A distribution company loads and unloads pallets of cartons by hand, and its packers are hurting their backs. It needs a hand-guided pneumatic arm that holds a carton by vacuum from above and carries its weight, while one person steers it and sets it down. The stations have compressed air but no electric supply. Layouts change often, so the machine stands free on a level factory floor, without anchors, and is moved by forklift.

The company runs the machines itself, up to 1,000 cartons a shift, and its own fitters repair them with ordinary tools. Wearing pieces must be easy to inspect and replace. Cartons are plain corrugated board, which leaks air. The operator must not be able to drop a hanging carton by mistake, and needs a warning and at least 5 s to set it down when the air supply fails.

| Need | Target or limit |
|---|---|
| Yearly volume | 120 machines |
| Carton | up to 35 kg; top face 350 x 300 mm or larger |
| Reach from the machine's centre | out to 2,000 mm, in to 600 mm |
| Height of carton tops | 250 to 1,400 mm above the floor |
| Lifting speed | 0.5 m/s |
| Steady hand force to move a load sideways | 30 N at most |
| Footprint | 1,000 x 1,000 mm at most |
| Overall height | 3,150 mm at most |
| Mass | 650 kg at most |
| Restoring over overturning moment, full load and reach | at least 1.4 |
| Rise of the empty gripper if a carton tears off | 150 mm at most |
| Sinking if supply or an air line fails | 1 m/min at most |
| Air supply | 0.6 to 0.7 MPa, 12 mm hose |

---

**Carrying 35 kg at arm's length**

1. **Loads.** The carton weighs 343 N and I allow 9 kg for the head, 432 N together. I rate the hook at 490 N. Two folding arms of 1,220 and 1,060 mm reach 2,280 mm. The hook gives 490 x 2.28 = 1,117 N m at the column; with some 60 kg of arms the estimate is 1,720 N m, and 590 N m at the elbow.

2. **A rope under level arms.** A vacuum-tube lifter needs a blower, and there is no mains. A parallelogram arm carries the load's moment in its cylinder: 432 N at 2 m on a 200 mm lever is 4.3 kN. With level arms the bearings take that moment and the cylinder lifts only the load.

3. **Lift travel inside a short boom.** The brief's 1,150 mm of travel, pulled one to one, is longer than the second arm. One moving sheave halves it: 700 mm of piston stroke gives 1,400 mm at the hook, for twice the force, 980 N. A 63 mm bore with a 20 mm rod has 2,803 mm2, so it needs 0.35 MPa. A 50 mm bore would need 0.52 MPa even for 432 N, above the 0.5 MPa store. A valve limits the cylinder to 0.45 MPa: 1,261 N at the rod, 630 N at the hook. The surplus covers friction.

**Standing free on one square metre**

4. **Weight in the base.** Two steel plates, 900 mm square and 65 mm thick together, weigh 0.9 x 0.9 x 0.065 x 7,850 = 413 kg. The feet stand 830 mm apart. With the column, about 495 kg acts 415 mm inside the tipping line: 2,015 N m against 1,270 N m, or 1.6. The 45 mm deck alone would give 1.2. Tipping takes about 890 N on the hook. The safety valve opens at 0.55 MPa, which is 770 N.

5. **A ribbed column.** The 114.3 x 4.5 mm pipe carries four 32 x 12 mm ribs, which raise its second moment of area from 2.3 to 6.5 million mm4. Leaning under 1,720 N m, it lets the hook down 5 mm; the bare pipe would let it down 15 mm.

**Air that outlasts the supply**

6. **Structure as reservoir.** Column and first arm hold about 25 litres. A separate tank would take room and add hoses. Pressure sizes the arm's 125 x 75 x 4.5 mm box: its 116 mm wall, taken as a clamped strip at 0.55 MPa, sees 183 MPa at the corners. A 3 mm wall would see 433 MPa, so I use 4.5 mm in S355. A whistle sounds at 0.43 MPa.

7. **No hose across swing or elbow.** Air passes through hollow spindles, so the swing turns endlessly. Each spindle's tail turns in a brass bush with an O-ring; a weep hole vents leakage before it reaches the bearings.

**Joints moved by hand**

8. **Bearings and spindles.** The swing has two 50 x 80 x 20 taper bearings back to back, about 97 mm apart in effect: 1,720 / 0.097 = 18 kN each, against a static rating near 88 kN. The elbow has 45 x 75 x 20 bearings at about 7 kN. A 40 mm journal would be its spindle's weakest place, at 96 MPa and a fatigue margin of only 1.3; 45 mm gives 1.3 x 1.125^3 = 1.85. The swing spindle's 45 mm shank, bored 15.3 mm, sees 195 MPa, so it is 42CrMo4; the fatigue margin at its fillet isn't worked out yet.

9. **Drag.** Disc springs press a pad on each spindle with 640 N; at a friction of 0.33 and 28 mm radius that is 6 N m. It holds the loaded arm on a lean of 3.5 mm per metre. For the forklift, a sprung pin in each bearing cap locks its joint, with the elbow folded 150 degrees. A rubber buffer stops the elbow 155 degrees either side of straight, with the rope 510 mm from the column's axis.

**Rope, and a carton that tears off**

10. **Boom and rope.** The 70 x 2.5 mm boom is 65 mm high inside, which leaves room for a sheave of 57 mm pitch. A 3 mm rope bends over 19 diameters there; a 4 mm one would have only 14. Its strength of about 5 kN is ten times the rated load. A brace gives a second load path past the boom's bolted root.

11. **Jump lock.** Valves alone can't stop a jump, because the air is already in the cylinder. A pawl on the moving sheave's carriage lags when the carriage darts back, and rises into a rack under the boom's roof. The 5 mm teeth cover the whole stroke.

12. **Holding and sinking.** A pilot-operated valve shuts the cylinder when the supply pressure is lost. A hose-burst valve in the cylinder's port covers a broken tube and lets the load sink through a 0.4 mm bleed.

**Gripping leaky board**

13. **Six 80 mm cups** cover 300 x 250 mm. At -30 kPa they pull 905 N, 2.6 times the carton; four would give 1.8. Each stem gives 10 mm for uneven lids. A multistage ejector supplies the flow that leaky board needs.

14. **Controls.** A lever pushes one spool to lift and another to lower. A thumb rocker switches suction. The pilot tube, normally at cylinder pressure, holds a pin in the suction spool, so that a hanging carton can't be released. This fails once the pilot-operated or hose-burst valve has shut, as the lever can then vent the tube. The pin's spring, of 1 mm wire, yields between 0.04 and 0.05 MPa; the empty head needs about 0.065. Wire of 1.2 mm would yield between 0.08 and 0.10, and cartons under about 5 kg wouldn't drive the pin fully home.

15. **Hoses.** An 8 mm supply and a 6 mm pilot tube follow the boom and coil round the rope. The swivel stops after 162 degrees each way, so they can't wind up at the grip.

**Making 120 a year**

- Plates, ribs, gussets, lugs and cheeks: flame or laser cut, and drilled where needed. No tooling to repay.
- Housings, flanges, spindles, sheaves and spools: turned. Bearing seats in weldments are sized after welding.
- Valve block, fork, carriage and manifold: milled aluminium.
- Column, arm, post with sleeve, boom, brace and guard ring: welded.
- Bought: bearings, seals, valves, ejector, cups, fittings, made-up rope, locking pins, feet.

**Assembly and service**

1. Bolt the ballast under the deck, fit the feet, and stack the column on its sealed ferrules.
2. Build each bearing cartridge on its spindle, press in the seal bush, slide the cartridge in and close the cap.
3. Lower the first arm onto the swing spindle and fit its end plate.
4. Build the cylinder into its sleeve, then add boom, carriage, rope, tip and brace. Set this unit on the arm.
5. Build grip and head on the bench, hang them, and connect the tubes.
6. Leak-test, proof-load at 125%, and try every safety device.

The rope shows through a covered window in the boom. Its 6.4 mm terminal passes the 7 mm socket, so fitters replace it ready-made.

**Check against the brief**

- 35 kg carton: met for lift force, 630 N against 432 N; grip on leaky board to be tested.
- Smallest carton: met, 300 x 250 mm of cups. The 416 mm guard ring overhangs it, so it can't be set tight against a taller stack until a frame within 350 x 300 mm replaces the ring.
- Reach: met above the deck, 510 to 2,280 mm; missed at floor level, where even the smallest carton would touch the 900 mm deck at 600 mm, and larger ones must stay farther out. May the buyer's low stacks stand farther out? A narrower base would need more ballast.
- Carton tops: met, 190 to 1,590 mm. Packers' backs: not shown for low stacks, where the lever is only about 590 mm above the floor; an extended grip must be tried with them.
- Speed of 0.5 m/s: to be tested. The burst valve trips at about 0.6 m/s downward, a small margin.
- Hand force: to be tested; the swing brake asks 12 N at 510 mm, before seal and bearing friction.
- Forklift: met by estimate, with 122 mm clear under the base's bolt heads. On forks tilted 10 degrees the arms' own 600 N m pulls round with 600 x sin 10 = 104 N m, which the brakes' 6 N m can't hold. The 6 mm locking pins can: 3.7 kN at 28 mm radius, or 131 MPa in shear.
- Footprint: met, 900 x 900 mm. Height: met, about 2,830 mm. Mass: met, 565 kg estimated.
- Air supply: met, with a 12 mm hose coupler and a regulator, and no electric part. Volume: met without moulds or dies. Repair: ordinary tools, but hook and pin spanners for bearing nuts, cylinder, swivel and suction spool. Easy replacement: missed for the rope, as tip and carriage must come out of the boom first. It needs an anchor terminal that can be fitted and proof-loaded on site after threading.
- Stability: met by estimate, 1.6.
- Jump: about 100 mm estimated, to be tested; missed for cartons under about 8 kg, which don't trip the pawl. Its weight must be shifted to trip it sooner, with tests that losing the lightest carton does so, and that an ordinary lift or the stop of a descent doesn't.
- Sinking: 0.85 m/min estimated for a full break, to be tested; missed for a partial one, as the burst valve shuts only at 210 l/min. The pilot-operated valve must open only when the lever lowers, by another tube, and the release lock must still sense the load.
- Release lock: missed when the pilot-operated or hose-burst valve has shut, as lowering then frees the pin under a hanging carton. The pin must take its air from the cylinder itself, through a throttled port of its own. The rest is to be tested. With the pin fully home its spring pushes with 15 N, which on the 20 mm piston is 0.047 MPa, below the empty head's 0.065, so the lightest carton is held too. That leaves under 6 N for the seal's friction, so the pin's seating and return need testing. The head's weight must rest on the carton to free the pin.
- Five seconds after supply failure: to be tested. There is no vacuum tank, so leaky board depends on the air store.
- 1,000 cartons a shift: to be tested. The 19:1 sheave makes the rope a wearing piece, and the estimated fatigue margin at the elbow spindle's journal is 1.85. The swing spindle and the welds of column and arms still need their fatigue sums. The brake pads cross the locking pins' holes as the arms turn, so the holes' edges must be rounded, and the pads' wear tested. The model below has none of the changes this list asks for, and all must precede release.
- Column and arm need assessment and proof-testing as pressure vessels. The arm can be inspected through its drain; it needs wax inside, which the model doesn't specify yet.

design.py (build123d, millimetres) builds the pieces and their assembly, and ends with product, the parts list, where each made piece names the folder of its shop programs. Part 1 of 5:

FILE: design.py
"""Hand-guided air balancer on a free-standing base, with a six-cup suction head for cartons of 35 kg."""
import math
from collections import namedtuple

from build123d import *


# ---- Axes and pose
BASE_HEIGHT, SECTION = 197, 910
FIRST_ARM, SECOND_ARM, LIFT = 1220, 1060, 1400
ARM_UNDERSIDE, BOOM_HEIGHT, SUCTION_HEIGHT = 2285, 2690, 1110
ARM_ANGLE, BOOM_ANGLE, HEAD_ANGLE = 239, 180, 10  # from the base's +x edge
REEVING = 2  # one moving sheave
STROKE, PISTON_OUT = LIFT / REEVING, 240  # the cups work between 190 and 1590 above the floor
PAYLOAD_KG, RATED_LOAD = 35, 490  # the carton; carton and head together, in N
SUPPLY_BAR, LIMIT_BAR = 5, 4.5  # the load-limit valve keeps the hook under 1.3 times its rated load
WARNING_BAR, SAFETY_BAR = 4.3, 5.5  # the whistle sounds; the safety valve opens, with 770 N on the hook where 890 N would tip the base

# ---- Threads: major diameter and pitch. G: pipe threads to ISO 228
M3, M4, M5, M6, M8, M10, M12, M16 = (3, 0.5), (4, 0.7), (5, 0.8), (6, 1), (8, 1.25), (10, 1.5), (12, 1.75), (16, 2)
M10F, M12F, M16F, M22F, M24F, M28F, M66F = (10, 1), (12, 1.5), (16, 1.5), (22, 1), (24, 1.5), (28, 1.5), (66, 1.5)
G18, G14, G38 = (9.73, 0.907), (13.16, 1.337), (16.66, 1.337)
CLEAR = {3: 3.4, 4: 4.5, 5: 5.5, 6: 6.6, 8: 9, 10: 10.5, 12: 13.5, 16: 17.5}
SPANNER = {6: 10, 8: 13, 10: 16, 12: 18, 16: 24}
WASHERS = {10: (10.5, 20, 2), 12: (13, 24, 2.5)}
EDGE, FINE_EDGE, SLIP = 1, 0.5, 0.05  # chamfers; play of a pilot or a running fit
CORD, GLAND_DEPTH, GLAND_WIDTH = 2.5, 2, 3.4  # O-rings, squeezed by a fifth
LIP_SQUEEZE = 0.6  # of a U-cup's lips, on the diameter
RELIEF, REAM_STOCK, WELD_STOCK = 3, 0.2, 0.6  # the groove behind a turned thread; what a reamer takes; what is bored out after welding
DOWEL_D, DOWEL_L, DOWEL_FIT = 4, 14, 0.02  # pressed in

# ---- Base
BASE_SIDE, BASE_CORNER, DECK_T, BALLAST_T = 900, 25, 45, 20
FOOT_SPAN, FOOT_D, FOOT_H, FOOT_STUD, FOOT_NUT_H = 830, 65, 35, 150, 14.8
BALLAST_BOLT_SPAN, PILOT_D, PILOT_L = 600, 25, 6

# ---- Column: a ribbed pipe that is also the air reservoir
PIPE_D, PIPE_WALL, PIPE_RECESS = 114.3, 4.5, 4
RIB_W, RIB_T, RIB_ANGLE = 32, 12, 22.5
RIB_SNIPE, RIB_GAP = 8, 0.2  # the ribs go in over the pipe's airtight seams, and loose between the flanges
FLANGE_D, FLANGE_T, FLANGE_PCD, BOLTS = 190, 20, 150, 8
FOOT_FLANGE_D, FOOT_FLANGE_PCD = 255, 215
PIPE_L, RIB_L = SECTION - 2 * (FLANGE_T - PIPE_RECESS), SECTION - 2 * (FLANGE_T + RIB_GAP)
FERRULE_D, FERRULE_SEAT, AIRWAY = 30, 12, 16
BOSS_D, BOSS_L, BOSS_SPIGOT = 28, 18, 22
INLET_HEIGHT, INLET_ANGLE, AIR_SET_RADIUS, KNOB_ANGLE = 610, 58, 135, 12
SAFETY_ANGLE, SAFETY_HEIGHT, WHISTLE_HEIGHT = 157.5, 500, 800
DRAIN_ANGLE, DRAIN_Z, DRAIN_D, DRAIN_RADIUS = 112.5, 9, 8, 46  # from the column's floor out through the foot flange
AIR_SET = {"shut-off": 22, "regulator": 58, "filter": 68, "check valve": 62, "coupler": 65}  # lengths, downward
TOP_FLANGE_T, TOP_RECESS = 50, 5
GUSSET_W, GUSSET_H, GUSSET_T = 30, 88, 10

# ---- First arm: a closed box, the second reservoir
ARM_H, ARM_W, ARM_WALL, ARM_CORNER, ARM_OVERHANG, ARM_CAP_T = 125, 75, 4.5, 9, 49, 6
HUB_D, SHANK_D, END_PLATE_T = 62, 45, 6
HUB_PROUD, HUB_BEVEL = 5, 3.5  # at either wall, for a bevel weld under a 3 mm fillet
SHANK_FILLET, HUB_MOUTH = 2.5, 3  # under the spindle's neck; the hub's chamfer that clears it
END_SCREW_PCD, DOWEL_RADIUS, AIR_HOLE = 31, 26.75, 8
HUB_END, HUB_MIDDLE, HUB_HOLE = -ARM_H - HUB_PROUD, -ARM_H / 2, HUB_D + 0.4
ARM_DRAIN_X = FIRST_ARM - 70  # in the floor, at the end that the load bends down; it takes a borescope too
BUFFER_RADIUS, BUFFER_D, BUFFER_H, BUFFER_PIN_D, BUFFER_FOOT_D, BUFFER_FOOT_H = 60, 36, 15, 14, 28, 6  # the elbow's stop, on the arm's top
SHANK_SEALS = (HUB_MIDDLE - 22, HUB_MIDDLE + 22)
HUB_RECESS_D, HUB_RECESS_L, HUB_RAMP = 49, 10, 5  # carries the air round the shank, and its seal past the cross hole

# ---- Swing and elbow cartridges; z runs from the arm's face into the housing
NECK_D, CAP_FACE, HOUSING_FACE, CAP_GAP = 56, 45, 70, 0.3
SEAL_AT, SEAL_W, BEARING_AT, TAB_WASHER_T = 66, 8, 80, 1.25
CONE_CORNER = 1  # of bearings 32009 and 32010, and the fillet at their shoulder
TAIL_D, TAIL_L, TAIL_SEAL, TAIL_LEAD_IN, TAIL_BORE, SPINDLE_BORE, TAB_SLOT = 25, 22, 8, 3, 14.5, 15.3, 6
SEAL_BUSH_D, SEAL_BUSH_L, TAIL_GLAND_D = 30, 20, 20.5  # the tail's seal turns in brass, squeezed by a tenth
TAIL_PLAY = 0.3  # only the seal touches the bush; the taper bearings carry the arm
WEEP_D, WEEP_ANGLE = 3, -45  # air that passes that seal gets out ahead of the bearings
CAP_SCREWS, CAP_FLAT, BRAKE_AT = 6, 2, 57
BRAKE_BORE, BRAKE_THREAD_L, BRAKE_PAD_L, BRAKE_GAP, BRAKE_NUT_H = 10.2, 26, 10, 1.5, 2.8
DISC_D, DISC_BORE, DISC_T, DISC_PAIRS, DISC_STACK = 10, 5.2, 0.5, 12, 13.8  # 16 long when free; set to 640 N, which brakes with 6 N m
BRAKE_DEPTH = BRAKE_PAD_L + DISC_STACK - BRAKE_GAP
SWING_BRAKE_ANGLE, ELBOW_BRAKE_ANGLE = 112.5, -60
JOINT_PIN_D, JOINT_PIN_L, JOINT_PIN_SEAT = 6, 16, 45  # opposite the brakes; they lock both joints for the forklift, with the elbow folded 150 degrees


class Cartridge(namedtuple("Cartridge", "outside bore od width cup spacer seal_d seal_od nut_d nut_h")):
    """Housing diameter, then taper roller bearings, their spacer, the lip seal and the KM nut."""

    def __init__(self, *sizes):
        self.first_cup = BEARING_AT + self.width  # backs of the two cups
        self.second_cup = self.first_cup + self.spacer
        self.nut_at = self.second_cup + self.width
        self.thread_end = self.nut_at + self.nut_h + 3
        self.floor = self.thread_end + 4
        self.tail_end = self.thread_end + TAIL_L
        self.shoulder_d = self.od - 3.6
        self.screw_pcd = (self.od + self.outside) / 2
        self.thread = (self.bore, 1.5)


SWING = Cartridge(100, 50, 80, 20, 15.5, 60, 56, 70, 70, 11)  # bearings 32010, nut KM10
ELBOW = Cartridge(95, 45, 75, 20, 15.5, 51, 52, 68, 65, 10)  # bearings 32009, nut KM9
COLUMN_TOP = BASE_HEIGHT + 2 * SECTION
SWING_HOUSING_END = ARM_UNDERSIDE - COLUMN_TOP - TOP_FLANGE_T + TOP_RECESS
POST_AXIS = BOOM_HEIGHT - ARM_UNDERSIDE - ARM_H  # from the arm's top to the boom's axis
POST_TOP, POST_PORT, POST_GALLERY = POST_AXIS - 23, 215, 222

# ---- Second arm; x runs from the elbow toward the tip, z from the boom's axis
SLEEVE_D, SLEEVE_BORE, SLEEVE_REAR, SLEEVE_FRONT, SLEEVE_FLANGE_T = 90, 78, -298, 62, 12
HEAD_PILOT_D, COLLAR_SEAT = 76, 79
ROOT_D, ROOT_PCD, ROOT_ANGLE, HEAD_FLANGE_T, ROOT_T = 114, 100, 25, 20, 8
COLLAR_D, COLLAR_L, COLLAR_SPIGOT = 93, 10, 14
COLLAR_GROOVE_D, COLLAR_GROOVE_W = 77, 5.4  # for its set screw
BARREL_D, CYLINDER_END, REAR_CAP_L, VENT_D, VENT_RECESS = 70, -780, 50, 34, 6
BORE, ROD_D, PISTON_L, BUMPER_T = 63, 20, 36, 3
ROD_GROUND_D, ROD_FLATS, ROD_FLAT_L = 19.92, 17, 10  # 19.95 over its chrome, in a bush of 20 H7; flats for a spanner
BARREL_THREAD, CAP_SPIGOT = 17, 32
CUSHION_D, CUSHION_L, GALLERY_D, GALLERY_RADIUS = 44, 14, 6, 18.5
ROD_BUSH_D, ROD_BUSH_L, ROD_SEAL_D, ROD_SEAL_H, ROD_SOCKET = 28, 25, 26, 5, 8
SNAP_RING, SNAP_RING_LAND = (28.8, 25.3, 1.2), 4  # SB 28, ahead of the bush
PISTON_SEAL_D, PISTON_SEAL_H, GUIDE_RING_D, GUIDE_RING_W = 53, 7, 60, 10
PISTON_SEAL_AT, GUIDE_RING_AT, ROD_STUDS = -13, -30, (22, 16)
ROOT_PILOT_D, ROOT_PILOT_L, PORT_FLAT = 44, 3, 2
REAR_FACE = CYLINDER_END + REAR_CAP_L  # the two inner faces of the cylinder
FRONT_FACE = REAR_FACE + STROKE + PISTON_L + 2 * BUMPER_T
BARREL_REAR, BARREL_FRONT = REAR_FACE - CAP_SPIGOT, FRONT_FACE + CAP_SPIGOT
ROOT_AT = SLEEVE_FRONT + HEAD_FLANGE_T
PORT_X, PORT_Z = ROOT_AT - HEAD_FLANGE_T / 2, ROOT_D / 2 - PORT_FLAT
BURST_AT, BURST_THREAD_L, BURST_NOSE_D, BURST_L = 10, 8, 9.5, 15  # the hose-burst valve, down in the cylinder's G1/4 port
BOOM_SIDE, BOOM_WALL, BOOM_CORNER, BOOM_START, BOOM_END = 70, 2.5, 6, ROOT_AT + ROOT_T, 940  # precision tube EN 10305-5, 64.1 to 65.9 inside
COVER_X, COVER_L, COVER_H, COVER_T, COVER_SCREWS, SIGHT_X, SIGHT_D = 475, 170, 48, 1.5, (154, 32), 53, 20
WINDOW_L, WINDOW_H, WINDOW_CORNER = 136, 30, 8
OILER_X, PILOT_FILTER_X, PILOT_FILTER_SCREWS = 428, 435, 30
SUPPLY_CLIPS, PILOT_CLIPS, CLIP_OFFSET = (200, 520, 830), (250, 620, 800), 12
ROPE_D, SHEAVE_W, CARRIAGE_PITCH_D, CARRIAGE_SHEAVE_D = 3, 15, 57, 61
TIP_PITCH_D, TIP_SHEAVE_D, AXLE_D = 90, 97, 12
KEEPER_D, KEEPER_GAP, KEEPER_ANGLES = 8, 1, (20, 70)
BALL_BEARING, SPACER_D, SPACER_BORE = (AXLE_D, 28, 8), 16.5, AXLE_D + 0.2  # 6001-2RS C3
SHEAVE_SEAT = BALL_BEARING[1] - 0.02  # N7: the outer ring turns under the load, and is pressed in
CARRIAGE_IN, CARRIAGE_BACK, CARRIAGE_WEB, CARRIAGE_NOSE = 146, 54, 18, 14
CARRIAGE_W, CARRIAGE_GAP, CARRIAGE_H = 34, 18, 22
ROLLER_D, ROLLER_W, ROLLER_PLAY, CARRIAGE_AXLE_L = 62, 10, 0.3, 60  # 1.5 clear of floor and roof: they only catch the rod's sag and the pawl's thrust
ROLLER_HUB_D, ROLLER_HUB_L = 20, 3  # keeps the rim clear of the rack
RACK_T, RACK_H, RACK_PITCH, TOOTH_H, TOOTH_LAND = 8, 10, 5, 2.5, 0.8  # the anti-jump lock: a ratchet rack under the boom's roof
RACK_FIRST, RACK_TEETH, RACK_SCREWS = 106, 143, (120, 290, 460, 630, 800)
PAWL_T, PAWL_POCKET, PAWL_REST, PAWL_HUB_R = 4, 4.5, 32, 10  # its pawl, on the carriage's axle
PAWL_REACH, PAWL_GAP, PAWL_LOBE, PAWL_SWING = 36, 2, 26, 6  # the lobe sets it to trip when the hook starts up with 0.6 g
PISTON_IN = REAR_FACE + BUMPER_T + PISTON_L  # the piston's front face, drawn right in
ROD_L = CARRIAGE_IN - CARRIAGE_BACK - (PISTON_IN + CUSHION_L - ROD_SOCKET)
ANCHOR_L, ANCHOR_W, ANCHOR_LOW, ANCHOR_HIGH, ANCHOR_R = 55, 64.6, -32, 16, 5  # its width is milled to suit its tube, 0.2 clear on either side
ANCHOR_Z = -27  # the rope leaves its terminal within 2 degrees of straight
CHEEK_T, CHEEK_R, CHEEK_REAR, CHEEK_LOW, CHEEK_SCREWS, CHEEK_SCREW_Z = 5, 60, 872, -108, (895, 929), -4
TIP = (SECOND_ARM - TIP_PITCH_D / 2, (CARRIAGE_PITCH_D - TIP_PITCH_D) / 2)  # the tip sheave's centre
BRACE_ROOT, BRACE_TIP, BRACE_SIDE, BRACE_WALL, BRACE_CORNER = (68, -206), (958, -90), 30, 2, 4
BRACE_START, BRACE_PLUG_T, BRACE_NOSE, BRACE_EYE_D, BRACE_EYE_BORE = 33, 15, 18, 18, 10.3
TIP_FLOAT = 0.6  # end play of the tip sheave, which lines up with the rope
BRACE_L = math.dist(BRACE_ROOT, BRACE_TIP)
BRACE_ANGLE = math.degrees(math.atan2(BRACE_TIP[1] - BRACE_ROOT[1], BRACE_TIP[0] - BRACE_ROOT[0]))
LUG_T, LUG_R, LUG_LOW, LUG_HIGH, ROD_END_W, LUG_GAP = 6, 14, -206, -162, 14, 14.3
HORN_X, HORN_W, HORN_T, HORN_LOW, HORN_L, HORN_LAP = 50, 25, 14, -273, 50, 15  # hangs between the lugs, and meets the buffer
ELBOW_LIMIT = 180 - math.degrees(math.asin((BUFFER_D + HORN_T) / 2 / BUFFER_RADIUS))  # each way from straight; the rope then hangs 510 from the column's axis
PAD_W, PAD_H, PAD_T, LIMIT_X, LIMIT_SCREWS = 40, 80, 8, -12, (-80, -132)
BRACKET_T, BRACKET_R, BRACKET_REAR, BRACKET_FRONT = 3, 3, 940, 1045
BRACKET_PEAK, BRACKET_SCREW, BRACKET_HALF = (972, -54), (1012, -93), BOOM_SIDE / 2 + CHEEK_T + 0.1
BRACKET_FLOOR = CHEEK_LOW - BRACKET_R - BRACKET_T
COIL_PLATE_D, COIL_PLATE_T, COIL_SCREWS, ROPE_GUIDE_D, ROPE_GUIDE_L = 120, 6, (1025, 20), 14, 12
GUIDE_BORE, GUIDE_MOUTH, SOCKET_BORE = 8, 1.5, 7  # the terminal of a made-up rope passes guide and socket
VALVE_Z, FALL_VALVE_ARM, JUMP_VALVE_L, LIFT_VALVE_L = 102, 20, 52, 72
SEPARATOR_REACH, LIMIT_T = 39, 26
COIL_D, COIL_TOP, COIL_TURNS, COIL_ANGLE = 105, 2508, 14.5, 50
COIL_PITCH, COIL_CLOSING, COIL_CLOSED, TWIN_PITCH = 100, 7.5, 17, 7.2
CLAMP_AXIS, CLAMP_W = 6, 12  # a clamp grips the twin tube at either end of the coil

# ---- Swivel, grip and head; z runs up from the suction face
CUP_D, CUP_H, CUP_PITCH, CUP_ROWS = 80, 28, 110, 170
STEM_D, STEM_FOOT_D, STEM_FOOT, STEM_TOP, STEM_STROKE = 14, 22, 44, 104, 10
GUIDE_D, GUIDE_FLANGE_D, GUIDE_LOW, GUIDE_HIGH = 20, 26, 66, 96
PLATE_T, CUP_PLATE_Z, CUP_PLATE, TOP_PLATE_Z, TOP_PLATE = 10, 75, (256, 206), 170, (210, 170)
POST_D, POST_RADIUS, POST_ANGLE = 22, 70, 40
RING_D, RING_TUBE, RING_WALL = 400, 16, 1.5
STAY_W, STAY_T, STAY_R, STAY_BEND, STAY_ANGLE, STAY_HOLE = 20, 6, 6, 140, 35, 7
MANIFOLD, MANIFOLD_PORT_Z, MANIFOLD_PORT_Y, MANIFOLD_SCREWS = (80, 68, 30), 151, 15, (56, 52)
HEAD_FLANGE_D, HEAD_FLANGE_H, HEAD_STEM_D, HEAD_COLLAR_D, HEAD_COLLAR = 110, 20, 40, 46, 256
HEAD_SPIGOT_D, HEAD_SPIGOT_L, STEM_SEAL, VACUUM_BORE, VACUUM_PORT_Z = 20, 10, 4.5, 10, 273
BLOCK_L, BLOCK_W, BLOCK_LOW, BLOCK_HIGH = 72, 40, 292, 432
SPIGOT_D, SPIGOT_L, CROSS_SCREW_AT = 16, 19, 10  # swivel pin and head stem in the block
PIVOT_X, PIVOT_Z, PIVOT_D, SPOOL_OFFSET, SUCTION_Z = -61, 343, 6, 15, 390
SUPPLY_X, OUTLET_X, PORT_D, DETENT_X, DETENT_Y = -26, -13, 4, -43, 4.12
SPOOL_D, SPOOL_WAIST, SPOOL_NOSE_D, SPOOL_NOSE, SPOOL_L, SPOOL_STROKE = 8, 4.5, 5, 17, 38, 4
SPOOL_WAIST_AT, SPOOL_RIM_D, SPOOL_COLLAR_D, SPOOL_COLLAR_L = (4, 14), 7.6, 12, 2
SPOOL_SEALS, SPOOL_CORD, SPOOL_GLAND, SPOOL_GLAND_W, FRONT_GLAND_D = (16, 33), 1.5, 5.3, 2, 10.65  # squeezed by only a tenth, to slide lightly
SEAT_AT, SEAT_MOUTH, CHAMBER_D, LINER_AT, LINER_D, LINER_SEAL_AT = 19, 10, 13, 29, 14, 4  # from the block's front
FORK_T, FORK_MARGIN, EAR_H, EAR_L, ROCKER_W, ROCKER_PLAY = 12, 4, 24, 22, 16, 0.2
ROCKER_FACE, ROCKER_TAIL, LEVER_ANGLE, HANDLE_D, HANDLE_L = 7.9, 30, 12, 25, 93
ROCKER_H = round((-BLOCK_L / 2 - FORK_T - PIVOT_X - ROCKER_FACE * math.cos(math.radians(LEVER_ANGLE))) / math.sin(math.radians(LEVER_ANGLE)), 1)
BOBBIN_AT, BOBBIN_D, BOBBIN_ROOT_D, BOBBIN_FLANGE, BOBBIN_GROOVE = -18, 20, 10, 4, 5  # on the suction spool's nose
THUMB_W, THUMB_ARM, THUMB_HUB_R, THUMB_BACK, THUMB_FACE, THUMB_PAD = 20, 10, 6, 12, 18, (22, 31)  # the thumb has 2.6 times the spool's travel
THUMB_EARS, THUMB_Z = (378, 415), SUCTION_Z + 18
THUMB_ANGLE = math.degrees(math.asin(SPOOL_STROKE / 2 / THUMB_ARM))
LOCK_D, LOCK_BORE, LOCK_L, LOCK_STROKE, LOCK_PIN_L, LOCK_PLAY = 26, 20, 36, 3, 32, 0.9  # the release lock, on the fork's far side
LOCK_STUD, LOCK_FLANGE, LOCK_RIM, LOCK_SPRING_AT = 9, 3, 12, 2  # along its axis, from the fork's side
LOCK_PISTON_L, LOCK_PIN_SEAT, LOCK_SEAL_D, LOCK_SEAL_H, LOCK_SEAL_AT = 11, 7.5, 14, 4, 4.5
BLOCK_SCREW_Y, BLOCK_SCREW_Z, BACK_PLATE_T, VENT_W, LIVE_Z = 13, (303, 421), 3, 3, 408
EJECTOR_L, EJECTOR_HIGH, FILTER_Z, INDICATOR_Z = 36, 470, 440, 448
SWIVEL_PIN_D, SWIVEL_D, SWIVEL_LOW, SWIVEL_HIGH, SWIVEL_LIP = 20, 34, 506, 566, 10
STOP_RADIUS, STOP_DROP = 13, 4.5  # a dowel under the barrel meets one across the pin
SWIVEL_LIMIT = 180 - math.degrees(math.asin(DOWEL_D / STOP_RADIUS))
THRUST_BEARING = (12, 26, 9)  # 51101
SOCKET_D, SOCKET_TOP, SOCKET_STUD, ROPE_STOP_D, ROPE_STOP_L, ROPE_STOP_AT = 22, 611, 18, 11, 16, 575
DRUM_D, DRUM_CONE, DRUM_H, DRUM_WALL = 96, 24, 80, 4
DRUM_FLOOR, DRUM_SCREW_Z, DRUM_FLAT, DRUM_FLAT_H = 30, 21, COIL_D / 2 - CLAMP_AXIS, 47  # seat of the coil's clamp
CARTON, CARTON_WALL = (550, 300, 260), 5

# ---- Coil springs: wire, outside diameter, active coils, free length, fitted length
SPOOL_SPRING = (1, 7.4, 14, 47, BLOCK_L - SPOOL_L)
CUP_SPRING = (1.2, 18.4, 4, 32, GUIDE_LOW - STEM_FOOT)
LOCK_SPRING = (1, 14, 4, 23, LOCK_RIM - LOCK_SPRING_AT)  # it yields between 0.04 and 0.05 MPa; the empty head hangs on 0.065

X, Y, Z = Vector(1, 0, 0), Vector(0, 1, 0), Vector(0, 0, 1)
UP, DOWN = (Align.CENTER, Align.CENTER, Align.MIN), (Align.CENTER, Align.CENTER, Align.MAX)
SIDES = (1, -1)


# ================================================================ Features that many pieces share
def polar(radius, angle, z=0):
    return Vector(radius * math.cos(math.radians(angle)), radius * math.sin(math.radians(angle)), z)


def bolt_circle(pcd, count, z=0, first=0):
    return [polar(pcd / 2, first + k * 360 / count, z) for k in range(count)]


def corners_of(length, width, z=0):
    return [Vector(a * length / 2, b * width / 2, z) for a in SIDES for b in SIDES]


def facing(at, axis, toward=None):
    """A place whose z runs along axis, and whose x points toward."""
    return Plane(origin=Vector(at), x_dir=toward, z_dir=axis).location


def section(*corners):
    """Half section of a round piece about z. A corner is (diameter, z), or (diameter, z, chamfer)."""
    spots, points = [Vector(c[0] / 2, c[1]) for c in corners], []
    for k, (here, corner) in enumerate(zip(spots, corners)):
        beside = (spots[k - 1], spots[(k + 1) % len(spots)])
        points += [here + (p - here).normalized() * corner[2] for p in beside] if corner[2:] else [here]
    with BuildSketch(Plane.XZ) as half:
        Polygon(*points, align=None)
    return half.sketch


def groove(d, root, start, end):
    return [(d, start), (root, start), (root, end), (d, end)]


def gland(d, bore, middle):
    """The groove of an O-ring, on a spigot of diameter d that seals in bore; z rises."""
    return groove(d, bore - 2 * GLAND_DEPTH, middle - GLAND_WIDTH / 2, middle + GLAND_WIDTH / 2)


def stud(thread, shoulder, tip):
    """From a shoulder, through the relief, to the chamfered tip of a male thread."""
    (d, pitch), way = thread, math.copysign(1, tip - shoulder)
    root, runout = round(d - 1.4 * pitch, 1), shoulder + way * RELIEF
    return [(root, shoulder), (root, runout), (d, runout), (d, tip, round(0.7 * pitch, 1))]


Hole_ = namedtuple("Hole_", "at along d depth thread tap_depth ream countersink angle", defaults=(None, 0, False, 0, 118))


def drilled(at, along, d, depth, **more):
    return Hole_(Vector(at), Vector(along), d, depth, **more)


def tapped(at, along, thread, depth, drill_depth=None):
    """A tapped hole, drilled three pitches deeper than its thread unless said otherwise."""
    d, pitch = thread
    return drilled(at, along, round((d - pitch) * 10) / 10, drill_depth or depth + math.ceil(3 * pitch), thread=thread, tap_depth=depth)


def tapped_through(at, along, thread, wall):
    return tapped(at, along, thread, wall + math.ceil(2 * thread[1]), wall + math.ceil(3.5 * thread[1]) + 1)


def dowel_hole(at, along, depth=DOWEL_L / 2):
    return drilled(at, along, DOWEL_D - DOWEL_FIT, depth, ream=True)


def drill(holes):
    """Cuts holes, each with its countersink, its thread at the major diameter and the drill's point."""
    for h in holes:
        mouth = h.thread[0] if h.thread else h.d
        start = [(h.countersink, 0), (mouth, (h.countersink - mouth) / 2)] if h.countersink else [(mouth, 0)]
        thread = [(mouth, h.tap_depth), (h.d, h.tap_depth)] if h.thread else []
        end = [(h.d, h.depth), (h.d - REAM_STOCK, h.depth), (h.d - REAM_STOCK, h.depth + 0.5)] if h.ream else [(h.d, h.depth)]
        point = end[-1][1] + end[-1][0] / 2 / math.tan(math.radians(h.angle / 2))
        cutter = section((0, 0), *start, *thread, *end, (0, point))
        revolve(facing(h.at, h.along) * cutter, Axis(h.at, h.along), mode=Mode.SUBTRACT)


def hexagon(across, at=0):
    with BuildSketch(Plane.XY.offset(at)) as outline:
        RegularPolygon(across / 2, 6, major_radius=False)
    return outline.sketch


def box_section(width, height, wall, corner):
    with BuildSketch(Plane.YZ) as outline:
        RectangleRounded(width, height, corner)
        RectangleRounded(width - 2 * wall, height - 2 * wall, corner - wall, mode=Mode.SUBTRACT)
    return outline.sketch


def ring(outside, inside, length, edge=0):
    with BuildPart() as piece:
        Cylinder(outside / 2, length, align=UP)
        Cylinder(inside / 2, length, align=UP, mode=Mode.SUBTRACT)
        if edge:
            chamfer(piece.edges().filter_by(GeomType.CIRCLE), edge)
    return piece.part


def male(thread, start, end):
    """A listed thread, between two heights on z or two points."""
    ends = [[0, 0, p] if isinstance(p, (int, float)) else list(p) for p in (start, end)]
    return {"male": True, "d": thread[0], "pitch": thread[1], "from": ends[0], "to": ends[1]}


def female(thread, start, end):
    return {**male(thread, start, end), "male": False}


def threads_of(holes):
    return [female(h.thread, h.at, h.at + h.along * h.tap_depth) for h in holes if h.thread]


# ================================================================ Base and column
FOOT_HOLES = corners_of(FOOT_SPAN, FOOT_SPAN)
BALLAST_HOLES = corners_of(BALLAST_BOLT_SPAN, BALLAST_BOLT_SPAN)
DECK_HOLES = [
    *[tapped_through(p + Z * DECK_T, -Z, M16, DECK_T) for p in FOOT_HOLES],
    *[tapped(p, -Z, M12, 22) for p in bolt_circle(FOOT_FLANGE_PCD, BOLTS, DECK_T)],
    *[tapped(p, Z, M12, 22) for p in BALLAST_HOLES],
    drilled(Z * DECK_T, -Z, PILOT_D, PILOT_L + 2),
]
BALLAST_PLATE_HOLES = [drilled(p + Z * BALLAST_T, -Z, CLEAR[d], BALLAST_T + 1) for d, spots in ((16, FOOT_HOLES), (12, BALLAST_HOLES)) for p in spots]


def base_plate(thickness, holes):
    with BuildPart() as plate:
        with BuildSketch():
            RectangleRounded(BASE_SIDE, BASE_SIDE, BASE_CORNER)
        extrude(amount=thickness)
        drill(holes)
    return plate.part


def make_deck():
    return base_plate(DECK_T, DECK_HOLES)


def make_ballast_plate():
    return base_plate(BALLAST_T, BALLAST_PLATE_HOLES)


def flange_holes(pcd, thickness):
    return [drilled(p, -Z, CLEAR[12], thickness + 1) for p in bolt_circle(pcd, BOLTS, thickness)]


FOOT_FLANGE_HOLES, COLUMN_FLANGE_HOLES = flange_holes(FOOT_FLANGE_PCD, FLANGE_T), flange_holes(FLANGE_PCD, FLANGE_T)
TOP_FLANGE_HOLES = flange_holes(FLANGE_PCD, TOP_FLANGE_T)
DRAIN_MOUTH = polar(FOOT_FLANGE_D / 2, DRAIN_ANGLE, DRAIN_Z)
DRAIN_HOLES = [tapped(DRAIN_MOUTH, polar(-1, DRAIN_ANGLE), G18, 8), drilled(DRAIN_MOUTH, polar(-1, DRAIN_ANGLE), DRAIN_D, FOOT_FLANGE_D / 2 - DRAIN_RADIUS + 3),
               drilled(polar(DRAIN_RADIUS, DRAIN_ANGLE, FLANGE_T - PIPE_RECESS), -Z, DRAIN_D - 1, FLANGE_T - PIPE_RECESS - DRAIN_Z - 1)]
PIPE_SEAT = [(PIPE_D + 0.5, FLANGE_T, FINE_EDGE), (PIPE_D + 0.5, FLANGE_T - PIPE_RECESS)]
FERRULE_BORE = [(AIRWAY, FERRULE_SEAT), (FERRULE_D, FERRULE_SEAT), (FERRULE_D, 0, EDGE)]


def make_foot_flange():
    pilot = PILOT_D - 0.3
    with BuildPart() as flange:
        revolve(section((0, -PILOT_L), (pilot, -PILOT_L, EDGE), (pilot, 0), (FOOT_FLANGE_D, 0, EDGE), (FOOT_FLANGE_D, FLANGE_T, EDGE), *PIPE_SEAT, (0, FLANGE_T - PIPE_RECESS)))
        drill(FOOT_FLANGE_HOLES + DRAIN_HOLES)
    return flange.part


def make_column_flange():
    with BuildPart() as flange:
        revolve(section((FLANGE_D, 0, FINE_EDGE), (FLANGE_D, FLANGE_T, EDGE), *PIPE_SEAT, (AIRWAY, FLANGE_T - PIPE_RECESS), *FERRULE_BORE))
        drill(COLUMN_FLANGE_HOLES)
    return flange.part


PIPE_FOOT = BASE_HEIGHT + FLANGE_T - PIPE_RECESS
PIPE_PORTS = [(INLET_ANGLE, INLET_HEIGHT), (SAFETY_ANGLE, SAFETY_HEIGHT), (SAFETY_ANGLE, WHISTLE_HEIGHT)]
LOWER_PIPE_HOLES = [drilled(polar(PIPE_D / 2, a, z - PIPE_FOOT), polar(-1, a), BOSS_SPIGOT + 0.5, 2 * PIPE_WALL) for a, z in PIPE_PORTS]


def make_upper_pipe():
    return ring(PIPE_D, PIPE_D - 2 * PIPE_WALL, PIPE_L)


def make_lower_pipe():
    with BuildPart() as pipe:
        add(make_upper_pipe())
        drill(LOWER_PIPE_HOLES)
    return pipe.part


def make_column_rib():
    with BuildPart() as rib:
        with BuildSketch() as outline:
            Rectangle(RIB_W, RIB_L, align=Align.MIN)
            chamfer(outline.vertices().group_by(Axis.X)[0], RIB_SNIPE)
        extrude(amount=RIB_T)
    return rib.part


PORT_BOSS_HOLES = [tapped(Z * BOSS_L, -Z, G38, 12, BOSS_L + PIPE_WALL + 1)]


def make_port_boss():
    with BuildPart() as boss:
        revolve(section((0, -PIPE_WALL), (BOSS_SPIGOT, -PIPE_WALL, FINE_EDGE), (BOSS_SPIGOT, 0), (BOSS_D, 0), (BOSS_D, BOSS_L, EDGE), (0, BOSS_L)))
        drill(PORT_BOSS_HOLES)
    return boss.part


def make_air_ferrule():
    """Centres two flanges on each other and carries the air across their joint."""
    d, half = FERRULE_D - SLIP, FERRULE_SEAT - 0.3
    with BuildPart() as ferrule:
        revolve(section((AIRWAY, -half), (d, -half, EDGE), *gland(d, FERRULE_D, -FERRULE_SEAT / 2), *gland(d, FERRULE_D, FERRULE_SEAT / 2), (d, half, EDGE), (AIRWAY, half)))
    return ferrule.part


def make_top_flange():
    seat, floor = SWING.outside + 0.2, TOP_FLANGE_T - TOP_RECESS
    with BuildPart() as flange:
        revolve(section((FLANGE_D, 0, FINE_EDGE), (FLANGE_D, TOP_FLANGE_T, 2), (seat, TOP_FLANGE_T, FINE_EDGE), (seat, floor), (AIRWAY, floor), *FERRULE_BORE))
        drill(TOP_FLANGE_HOLES)
    return flange.part


def make_gusset():
    with BuildPart() as gusset:
        with BuildSketch():
            Polygon((6, 0), (GUSSET_W, 0), (GUSSET_W, 5), (3, GUSSET_H), (0, GUSSET_H), (0, 6), align=None)  # the heel clears the housing's weld
        extrude(amount=GUSSET_T)
    return gusset.part


# ================================================================ Swing and elbow cartridges
def housing_bore(j):
    """From the seat of the seal bush out to the housing's mouth."""
    shoulder, seat = j.second_cup + j.cup, j.floor + SEAL_BUSH_L
    return [(TAIL_D, seat), (SEAL_BUSH_D, seat), (SEAL_BUSH_D, j.floor, EDGE), (j.shoulder_d, j.floor), (j.shoulder_d, shoulder), (j.od, shoulder), (j.od, HOUSING_FACE, EDGE)]


def housing_holes(j):
    return [tapped(p, Z, M5, 13) for p in bolt_circle(j.screw_pcd, CAP_SCREWS, HOUSING_FACE, 30)]


def weep_hole(j):
    return drilled(polar(j.outside / 2, WEEP_ANGLE, j.floor - WEEP_D), polar(-1, WEEP_ANGLE), WEEP_D, (j.outside - j.shoulder_d) / 2 + 1)


def make_seal_bush():
    d = SEAL_BUSH_D + 0.05
    with BuildPart() as bush:
        revolve(section((TAIL_D + 2, 0), (d, 0), (d, SEAL_BUSH_L, FINE_EDGE), (TAIL_D, SEAL_BUSH_L), (TAIL_D, TAIL_LEAD_IN)))
    return bush.part


def make_swing_housing():
    with BuildPart() as housing:
        revolve(section((SWING.outside, HOUSING_FACE, FINE_EDGE), (SWING.outside, SWING_HOUSING_END, EDGE), (TAIL_D, SWING_HOUSING_END), *housing_bore(SWING)))
        drill([*housing_holes(SWING), weep_hole(SWING)])
    return housing.part


POST_FLAT = ELBOW.outside / 2 - 1.5
POST_SPOT_FACE = drilled((-ELBOW.outside / 2, 0, POST_PORT), X, 20, ELBOW.outside / 2 - POST_FLAT, angle=180)
POST_HOLES = housing_holes(ELBOW) + [tapped((-POST_FLAT, 0, POST_PORT), X, G14, 12, POST_FLAT - 6)]


def make_elbow_post():
    with BuildPart() as post:
        revolve(section((ELBOW.outside, HOUSING_FACE, FINE_EDGE), (ELBOW.outside, POST_TOP), (0, POST_TOP), (0, POST_GALLERY + 7.5), (TAIL_D, POST_GALLERY), *housing_bore(ELBOW)))
        with Locations(facing(Z * POST_AXIS, X)):
            Cylinder(SLEEVE_D / 2, 2 * ELBOW.outside, mode=Mode.SUBTRACT)  # saddle for the sleeve
        drill([POST_SPOT_FACE, *POST_HOLES, weep_hole(ELBOW)])
    return post.part


SHANK_END = HUB_END + 0.5  # stops short, so that the end plate draws the neck onto the hub
END_SCREWS = bolt_circle(END_SCREW_PCD, 4, first=45)
SPINDLE_HOLES = [*[tapped(p + Z * SHANK_END, Z, M6, 16) for p in END_SCREWS], drilled((SHANK_D / 2, 0, HUB_MIDDLE), -X, AIR_HOLE, SHANK_D + 1),
                 drilled((0, -NECK_D / 2, BRAKE_AT), Y, JOINT_PIN_D + 0.3, 8)]  # the last is for the joint pin
PLUG_DEPTH = 12


def spindle_threads(j):
    return [male(j.thread, j.thread_end, j.nut_at + 1), female(G38, SHANK_END, SHANK_END + PLUG_DEPTH)]


def tab_slot(j):
    """The floor's radius and the inner end of the slot that keys the tab washer."""
    return j.bore / 2 - 3, j.nut_at - 1


def spindle(j):
    shank, tail, journal = SHANK_D - 0.03, TAIL_D - TAIL_PLAY, j.bore + 0.018  # the cones sit on m5
    seal_land = [(NECK_D, SEAL_AT - 1, FINE_EDGE), (j.seal_d, SEAL_AT - 1)] if j.seal_d < NECK_D else []
    (floor, slot_end), seal = tab_slot(j), j.tail_end - TAIL_SEAL
    with BuildPart() as piece:
        revolve(section(
            (G38[0], SHANK_END), (shank, SHANK_END, EDGE), *gland(shank, SHANK_D, SHANK_SEALS[0]), *gland(shank, SHANK_D, SHANK_SEALS[1]),
            (shank, HUB_PROUD), (NECK_D, HUB_PROUD, FINE_EDGE), *seal_land, (j.seal_d, BEARING_AT, EDGE), (journal, BEARING_AT),
            (journal, j.nut_at - 2), *groove(j.bore, j.bore - 2.2, j.nut_at - 2, j.nut_at + 1)[1:], (j.bore, j.thread_end, EDGE),
            (tail, j.thread_end), *groove(tail, TAIL_GLAND_D, seal - GLAND_WIDTH / 2, seal + GLAND_WIDTH / 2), (tail, j.tail_end, EDGE),
            (TAIL_BORE, j.tail_end), (TAIL_BORE, CAP_FACE + 0.15), (SPINDLE_BORE, CAP_FACE), (SPINDLE_BORE, SHANK_END + PLUG_DEPTH), (G38[0], SHANK_END + PLUG_DEPTH)))
        for shoulder, radius in ((HUB_PROUD, SHANK_FILLET), (BEARING_AT, CONE_CORNER)):
            circles = piece.edges().filter_by(GeomType.CIRCLE).filter_by_position(Axis.Z, shoulder - 0.1, shoulder + 0.1)
            fillet(circles.sort_by(SortBy.RADIUS)[0], radius)
        with BuildSketch(Plane.YZ.offset(-floor)):
            with Locations((0, (slot_end + j.thread_end + TAB_SLOT) / 2)):
                SlotCenterToCenter(j.thread_end + TAB_SLOT - slot_end, TAB_SLOT, rotation=90)
        extrude(amount=-4, mode=Mode.SUBTRACT)
        drill(SPINDLE_HOLES)
    return piece.part


def make_swing_spindle():
    return spindle(SWING)


def make_elbow_spindle():
    return spindle(ELBOW)


def cap_holes(j):
    flat = j.outside / 2 - CAP_FLAT
    screws = [drilled(p, Z, CLEAR[5], HOUSING_FACE - CAP_FACE + 1) for p in bolt_circle(j.screw_pcd, CAP_SCREWS, CAP_FACE, 30)]
    return screws + [tapped_through((flat, 0, BRAKE_AT), -X, M16F, flat - NECK_D / 2), tapped_through((-JOINT_PIN_SEAT, 0, BRAKE_AT), X, M12F, JOINT_PIN_SEAT - NECK_D / 2)]


def cap(j):
    """Its spigot clamps the cups; a gap is left at the housing's face."""
    back, nose, spigot, seal_end = HOUSING_FACE - CAP_GAP, j.first_cup - j.cup, j.od - SLIP, SEAL_AT + SEAL_W + 1
    with BuildPart() as piece:
        revolve(section((NECK_D + 1, CAP_FACE, FINE_EDGE), (j.outside, CAP_FACE, EDGE), (j.outside, back, FINE_EDGE), (spigot, back), (spigot, nose, FINE_EDGE),
                        (j.shoulder_d, nose), (j.shoulder_d, seal_end), (j.seal_od, seal_end, FINE_EDGE), (j.seal_od, SEAL_AT), (NECK_D + 1, SEAL_AT)))
        with Locations(facing((j.outside / 2 - CAP_FLAT, 0, BRAKE_AT), X)):
            Box(40, 40, 5, align=UP, mode=Mode.SUBTRACT)  # seat of the brake's lock nut
        with Locations(facing((-JOINT_PIN_SEAT, 0, BRAKE_AT), -X)):
            Box(50, 50, 10, align=UP, mode=Mode.SUBTRACT)  # seat of the joint pin
        drill(cap_holes(j))
    return piece.part


def make_swing_cap():
    return cap(SWING)


def make_elbow_cap():
    return cap(ELBOW)


def make_swing_spacer():
    return ring(SWING.od - 0.2, SWING.od - 10, SWING.spacer, FINE_EDGE)


def make_elbow_spacer():
    return ring(ELBOW.od - 0.2, ELBOW.od - 10, ELBOW.spacer, FINE_EDGE)


BRAKE_HEAD_D, BRAKE_HEAD_L = 22, 9  # knurled
BRAKE_SCREW_THREADS = [male(M16F, 0, BRAKE_THREAD_L + 1)]
BRAKE_SCREW_HOLES = [drilled((0, BRAKE_HEAD_D / 2, BRAKE_THREAD_L + RELIEF + 1 + BRAKE_HEAD_L / 2), -Y, 4, BRAKE_HEAD_D + 1)]  # for a tommy bar


def make_brake_screw():
    shoulder = BRAKE_THREAD_L + RELIEF + 1
    top = shoulder + BRAKE_HEAD_L
    with BuildPart() as screw:
        revolve(section((0, top), (BRAKE_HEAD_D, top, EDGE), (BRAKE_HEAD_D, shoulder, FINE_EDGE), *stud(M16F, shoulder, 0), (BRAKE_BORE, 0), (BRAKE_BORE, BRAKE_DEPTH), (0, BRAKE_DEPTH)))
        drill(BRAKE_SCREW_HOLES)
    return screw.part


def make_brake_pad():
    with BuildPart() as pad:
        Cylinder(BRAKE_BORE / 2 - 0.1, BRAKE_PAD_L, align=UP)
        chamfer(pad.edges().filter_by(GeomType.CIRCLE), FINE_EDGE)
    return pad.part


def coil_spring(wire, outside, coils, free, fitted):
    return ring(outside, outside - 2 * wire, fitted)


# ================================================================ First arm
ARM_HUB_HOLES = [drilled((x, 0, s * ARM_H / 2), -s * Z, HUB_HOLE, ARM_WALL + 1.5, countersink=HUB_HOLE + 2 * HUB_BEVEL, angle=180) for x in (0, FIRST_ARM) for s in SIDES]
ARM_DRAIN = tapped_through((ARM_DRAIN_X, 0, -ARM_H / 2), Z, G18, ARM_WALL)


def make_arm_tube():
    with BuildPart() as tube:
        extrude(Pos(-ARM_OVERHANG) * box_section(ARM_W, ARM_H, ARM_WALL, ARM_CORNER), FIRST_ARM + 2 * ARM_OVERHANG)
        drill([*ARM_HUB_HOLES, ARM_DRAIN])
    return tube.part


def make_arm_cap():
    with BuildPart() as plate:
        with BuildSketch():
            RectangleRounded(ARM_W - 3, ARM_H - 3, ARM_CORNER - 1.5)
        extrude(amount=ARM_CAP_T)
    return plate.part


HUB_HOLES = [drilled((HUB_D / 2, 0, HUB_MIDDLE), -X, AIR_HOLE, HUB_D + 1), dowel_hole((DOWEL_RADIUS, 0, HUB_END), Z, 9)]


def make_arm_hub():
    with BuildPart() as hub:
        upper, lower = [[(SHANK_D, HUB_MIDDLE + s * (HUB_RECESS_L / 2 + HUB_RAMP)), (HUB_RECESS_D, HUB_MIDDLE + s * HUB_RECESS_L / 2)] for s in SIDES]
        revolve(section((SHANK_D, HUB_END, EDGE), (HUB_D, HUB_END, FINE_EDGE), (HUB_D, HUB_PROUD, FINE_EDGE), (SHANK_D, HUB_PROUD, HUB_MOUTH), *upper, *lower[::-1]))
        drill(HUB_HOLES)
    return hub.part


END_PLATE_HOLES = [*[drilled(p, Z, CLEAR[6], END_PLATE_T + 1, countersink=13.5) for p in END_SCREWS], drilled(X * DOWEL_RADIUS, Z, DOWEL_D + 0.2, END_PLATE_T + 1)]


def make_end_plate():
    with BuildPart() as plate:
        Cylinder(HUB_D / 2, END_PLATE_T, align=UP)
        drill(END_PLATE_HOLES)
    return plate.part


BUFFER_CLIP_AT = BUFFER_FOOT_H + BUFFER_H + 0.1


def make_buffer_pin():
    d, top = BUFFER_PIN_D, BUFFER_CLIP_AT + 3
    with BuildPart() as pin:  # groove for a circlip DIN 471 14 x 1
        revolve(section((0, 0), (BUFFER_FOOT_D, 0), (BUFFER_FOOT_D, BUFFER_FOOT_H, FINE_EDGE), (d, BUFFER_FOOT_H), *groove(d, 13.4, BUFFER_CLIP_AT - 0.1, BUFFER_CLIP_AT + 1), (d, top, FINE_EDGE), (0, top)))
    return pin.part


# ================================================================ Lift cylinder; z of its pieces is x of the boom
ROOT_SCREWS = [polar(ROOT_PCD / 2, 90 * a + b * ROOT_ANGLE) for a in SIDES for b in SIDES]
ROOT_PLATE_HOLES = [drilled(p + Z * ROOT_T, -Z, CLEAR[8], ROOT_T + 1) for p in ROOT_SCREWS]
SLEEVE_HOLES = [tapped_through(p + Z * SLEEVE_FLANGE_T, -Z, M8, SLEEVE_FLANGE_T) for p in ROOT_SCREWS]
COLLAR_SCREW_HOLES = [tapped_through((0, -SLEEVE_D / 2, SLEEVE_REAR + COLLAR_SPIGOT / 2), Y, M5, (SLEEVE_D - COLLAR_SEAT) / 2)]


def make_cylinder_sleeve():
    front, seat = SLEEVE_FRONT - SLEEVE_FLANGE_T, SLEEVE_REAR + COLLAR_SPIGOT + 1
    with BuildPart() as sleeve:
        revolve(section((COLLAR_SEAT, SLEEVE_REAR, EDGE), (SLEEVE_D, SLEEVE_REAR, FINE_EDGE), (SLEEVE_D, front), (SLEEVE_BORE, front), (SLEEVE_BORE, seat + 2), (COLLAR_SEAT, seat)))
        drill(COLLAR_SCREW_HOLES)
    return sleeve.part


def make_sleeve_flange():
    with BuildPart() as flange:
        add(ring(ROOT_D, HEAD_PILOT_D, SLEEVE_FLANGE_T, FINE_EDGE))
        drill(SLEEVE_HOLES)
    return flange.part


def make_sleeve_collar():
    spigot, bore = COLLAR_SEAT - 0.1, BARREL_D + 1.4
    waist = groove(spigot, COLLAR_GROOVE_D, (COLLAR_SPIGOT - COLLAR_GROOVE_W) / 2, (COLLAR_SPIGOT + COLLAR_GROOVE_W) / 2)
    with BuildPart() as collar:
        revolve(section((bore, -COLLAR_L, FINE_EDGE), (COLLAR_D, -COLLAR_L, EDGE), (COLLAR_D, 0), (spigot, 0), *waist, (spigot, COLLAR_SPIGOT, EDGE), (bore, COLLAR_SPIGOT, FINE_EDGE)))
    return collar.part


BARREL_THREADS = [female(M66F, BARREL_REAR, BARREL_REAR + BARREL_THREAD), female(M66F, BARREL_FRONT, BARREL_FRONT - BARREL_THREAD)]


def make_cylinder_barrel():
    def mouth(end, way):
        """Thread, relief and the lead-in for the seals."""
        relief = end + way * (BARREL_THREAD + RELIEF)
        return [(M66F[0], end), *groove(M66F[0], M66F[0] + 0.2, end + way * BARREL_THREAD, relief)[:3], (BORE + 1.4, relief), (BORE, relief + way * 2)]

    with BuildPart() as barrel:
        revolve(section((BARREL_D, BARREL_REAR), (BARREL_D, BARREL_FRONT), *mouth(BARREL_FRONT, -1), *mouth(BARREL_REAR, 1)[::-1]))
    return barrel.part


CAP_SEAL_AT, CAP_THREAD_AT = 5, CAP_SPIGOT - BARREL_THREAD + 1  # from the inner face


def barrel_spigot(face):
    """Cushion bore, sealed nose and thread of either end cap, with z rising from its inner face."""
    nose = BORE - 0.1
    return [(CUSHION_D, face + CUSHION_L + 1), (CUSHION_D, face, EDGE), (nose, face, EDGE), *gland(nose, BORE, face + CAP_SEAL_AT), (nose, face + CAP_THREAD_AT),
            *stud(M66F, face + CAP_SPIGOT, face + CAP_THREAD_AT)[::-1]]


SNAP_RING_AT = ROOT_AT + ROOT_PILOT_L - SNAP_RING_LAND
ROD_BUSH_AT = SNAP_RING_AT - ROD_BUSH_L
HEAD_THREADS = [male(M66F, FRONT_FACE + CAP_THREAD_AT, BARREL_FRONT - RELIEF)]
HEAD_HOLES = [
    *[drilled(p + Z * ROOT_AT, -Z, CLEAR[8], HEAD_FLANGE_T + 1) for p in ROOT_SCREWS],
    tapped((0, PORT_Z, PORT_X), -Y, G14, BURST_AT + BURST_THREAD_L + 3, BURST_AT + BURST_L + 2),
    drilled((0, PORT_Z, PORT_X), -Y, GALLERY_D + 1, PORT_Z - GALLERY_RADIUS + 1),
    drilled((0, GALLERY_RADIUS, FRONT_FACE + CUSHION_L + 1), Z, GALLERY_D, PORT_X - FRONT_FACE - CUSHION_L),
]

def make_cylinder_head():
    pilot, nose, seal_floor = HEAD_PILOT_D - 0.4, ROOT_AT + ROOT_PILOT_L, ROD_BUSH_AT - ROD_SEAL_H - 1
    with BuildPart() as head:
        revolve(section(*barrel_spigot(FRONT_FACE), (pilot, BARREL_FRONT, EDGE), (pilot, SLEEVE_FRONT), (ROOT_D, SLEEVE_FRONT, FINE_EDGE), (ROOT_D, ROOT_AT, FINE_EDGE),
                        (ROOT_PILOT_D, ROOT_AT), (ROOT_PILOT_D, nose, EDGE), (ROD_BUSH_D, nose, EDGE), *groove(ROD_BUSH_D, SNAP_RING[0], SNAP_RING_AT + SNAP_RING[2] + 0.1, SNAP_RING_AT),
                        (ROD_BUSH_D, ROD_BUSH_AT), (ROD_SEAL_D, ROD_BUSH_AT, 0.3), (ROD_SEAL_D, seal_floor), (ROD_D + 1, seal_floor), (ROD_D + 1, FRONT_FACE + CUSHION_L + 1)))
        with Locations(facing((0, PORT_Z, PORT_X), Y)):
            Box(50, 50, 5, align=UP, mode=Mode.SUBTRACT)  # seat of the fall-prevention valve
        drill(HEAD_HOLES)
    return head.part


REAR_CAP_THREADS = [male(M66F, CAP_THREAD_AT, CAP_SPIGOT - RELIEF)]
REAR_CAP_HOLES = [tapped(Z * (REAR_CAP_L - VENT_RECESS), -Z, G14, 10, REAR_CAP_L - VENT_RECESS - CUSHION_L),
                  *[drilled(p, -Z, 5, 6) for p in bolt_circle(52, 2, REAR_CAP_L)]]  # for a pin spanner


def make_rear_cap():
    floor = REAR_CAP_L - VENT_RECESS
    with BuildPart() as piece:
        revolve(section(*barrel_spigot(0), (BARREL_D, CAP_SPIGOT), (BARREL_D, REAR_CAP_L, EDGE), (VENT_D + 2, REAR_CAP_L, FINE_EDGE), (VENT_D + 2, floor), (0, floor), (0, CUSHION_L + 1)))
        drill(REAR_CAP_HOLES)
    return piece.part


PISTON_HOLES = [tapped(Z * (CUSHION_L - ROD_SOCKET), -Z, M12, ROD_STUDS[0] + 3),
                *[drilled(p, Z, 5, 8) for p in bolt_circle(28, 2, -PISTON_L - CUSHION_L)]]  # a pin spanner turns the rod into the carriage


def make_piston():
    """z = 0 is its front face. A cushion sleeve stands on either side."""
    d, sleeve, tail, socket = BORE - 0.6, CUSHION_D - 0.4, -PISTON_L - CUSHION_L, CUSHION_L - ROD_SOCKET
    with BuildPart() as piston:
        revolve(section((0, tail), (sleeve, tail, 2), (sleeve, -PISTON_L), (d, -PISTON_L, FINE_EDGE), *groove(d, GUIDE_RING_D, GUIDE_RING_AT - 0.1, GUIDE_RING_AT + GUIDE_RING_W + 0.1),
                        *groove(d, PISTON_SEAL_D, PISTON_SEAL_AT, PISTON_SEAL_AT + PISTON_SEAL_H + 0.2), (d, 0, FINE_EDGE), (sleeve, 0), (sleeve, CUSHION_L, 2),
                        (ROD_D + SLIP, CUSHION_L, FINE_EDGE), (ROD_D + SLIP, socket), (0, socket)))
        drill(PISTON_HOLES)
    return piston.part


ROD_THREADS = [male(M12, -ROD_STUDS[0], -RELIEF), male(M12, ROD_L + RELIEF, ROD_L + ROD_STUDS[1])]


def make_piston_rod():
    rear, front = -ROD_STUDS[0], ROD_L + ROD_STUDS[1]
    with BuildPart() as rod:
        revolve(section((0, rear), *stud(M12, 0, rear)[::-1], (ROD_GROUND_D, 0, FINE_EDGE), (ROD_GROUND_D, ROD_L, 1.5), *stud(M12, ROD_L, front), (0, front)))
        with Locations(*[facing((0, s * ROD_FLATS / 2, ROD_L), s * Y) for s in SIDES]):
            Box(2 * ROD_FLAT_L, 2 * ROD_FLAT_L, 5, align=UP, mode=Mode.SUBTRACT)
    return rod.part


def make_piston_bumper():
    return ring(BORE - 5, CUSHION_D + 2, BUMPER_T)


# ================================================================ Boom, carriage, tip and brace
def make_root_plate():
    with BuildPart() as plate:
        with BuildSketch():
            Circle(ROOT_D / 2)
            Circle(ROOT_PILOT_D / 2 + 0.2, mode=Mode.SUBTRACT)
        extrude(amount=ROOT_T)
        drill(ROOT_PLATE_HOLES)
    return plate.part


HALF = BOOM_SIDE / 2
COVER_SPOTS = [Vector(COVER_X + p.X, HALF, p.Y) for p in corners_of(*COVER_SCREWS)]
PILOT_FILTER_SPOTS = [Vector(PILOT_FILTER_X + s * PILOT_FILTER_SCREWS / 2, 0, -HALF) for s in SIDES]
ROOF, PAWL_Y = HALF - BOOM_WALL, (PAWL_POCKET - CARRIAGE_W) / 2
RACK_SPOTS = [Vector(x, PAWL_Y, HALF) for x in RACK_SCREWS]
SUPPLY_CLIP_SPOTS = [Vector(x, -HALF, 0) for x in SUPPLY_CLIPS]
PILOT_CLIP_SPOTS = [Vector(x, 0, -HALF) for x in PILOT_CLIPS]
BOOM_HOLES = [
    *[drilled((x, s * HALF, CHEEK_SCREW_Z), -s * Y, CLEAR[8], BOOM_WALL + 1) for x in CHEEK_SCREWS for s in SIDES],
    *[tapped_through(p, way, M3, BOOM_WALL) for spots, way in ((COVER_SPOTS, -Y), (SUPPLY_CLIP_SPOTS, Y), (PILOT_FILTER_SPOTS + PILOT_CLIP_SPOTS, Z)) for p in spots],
    *[drilled(p, -Z, CLEAR[3], BOOM_WALL + 1) for p in RACK_SPOTS],
    tapped_through((OILER_X, 0, HALF), -Z, M6, BOOM_WALL),
]


def make_boom_tube():
    with BuildPart() as tube:
        extrude(Pos(BOOM_START) * box_section(BOOM_SIDE, BOOM_SIDE, BOOM_WALL, BOOM_CORNER), BOOM_END - BOOM_START)
        with BuildSketch(Plane.XZ.offset(-HALF)):
            with Locations((COVER_X, 0)):
                RectangleRounded(WINDOW_L, WINDOW_H, WINDOW_CORNER)  # shows the rope on the carriage
        extrude(amount=BOOM_WALL, mode=Mode.SUBTRACT)
        drill(BOOM_HOLES)
    return tube.part


def make_inspection_cover():
    with BuildPart() as cover:
        with BuildSketch():
            RectangleRounded(COVER_L, COVER_H, 4)
            with GridLocations(*COVER_SCREWS, 2, 2):
                Circle(CLEAR[3] / 2, mode=Mode.SUBTRACT)
            with Locations((SIGHT_X, 0)):
                Circle(SIGHT_D / 2, mode=Mode.SUBTRACT)
        extrude(amount=COVER_T)
    return cover.part


CARRIAGE_HOLES = [tapped_through(-X * CARRIAGE_BACK, X, M12, CARRIAGE_WEB), drilled(Y * CARRIAGE_W / 2, -Y, AXLE_D, CARRIAGE_W + 2, ream=True)]


def carriage_outline():
    with BuildSketch() as outline:
        with Locations(((CARRIAGE_NOSE - CARRIAGE_BACK) / 2, 0)):
            RectangleRounded(CARRIAGE_NOSE + CARRIAGE_BACK, CARRIAGE_W, 2)
        with Locations((CARRIAGE_WEB - CARRIAGE_BACK, 0)):
            RectangleRounded(2 * CARRIAGE_BACK, CARRIAGE_GAP, 5.5, align=(Align.MIN, Align.CENTER), mode=Mode.SUBTRACT)
    return outline.sketch


def make_carriage():
    with BuildPart() as fork:
        extrude(carriage_outline(), CARRIAGE_H / 2, both=True)
        with Locations((-PAWL_REST, PAWL_POCKET - CARRIAGE_W / 2, 0)):
            Box(CARRIAGE_BACK, CARRIAGE_W, 2 * CARRIAGE_H, align=(Align.MIN, Align.MAX, Align.CENTER), mode=Mode.SUBTRACT)  # the pawl rests on this step
        drill(CARRIAGE_HOLES)
    return fork.part


TOOTH_TIP = ROOF - RACK_H
RACK_END = RACK_FIRST + RACK_TEETH * RACK_PITCH + TOOTH_H
RACK_HOLES = [tapped((x, ROOF, RACK_T / 2), -Y, M3, 4.5, 5.5) for x in RACK_SCREWS]
PAWL_HOLES = [drilled(Z * PAWL_T, -Z, AXLE_D + 0.1, PAWL_T + 2, ream=True)]
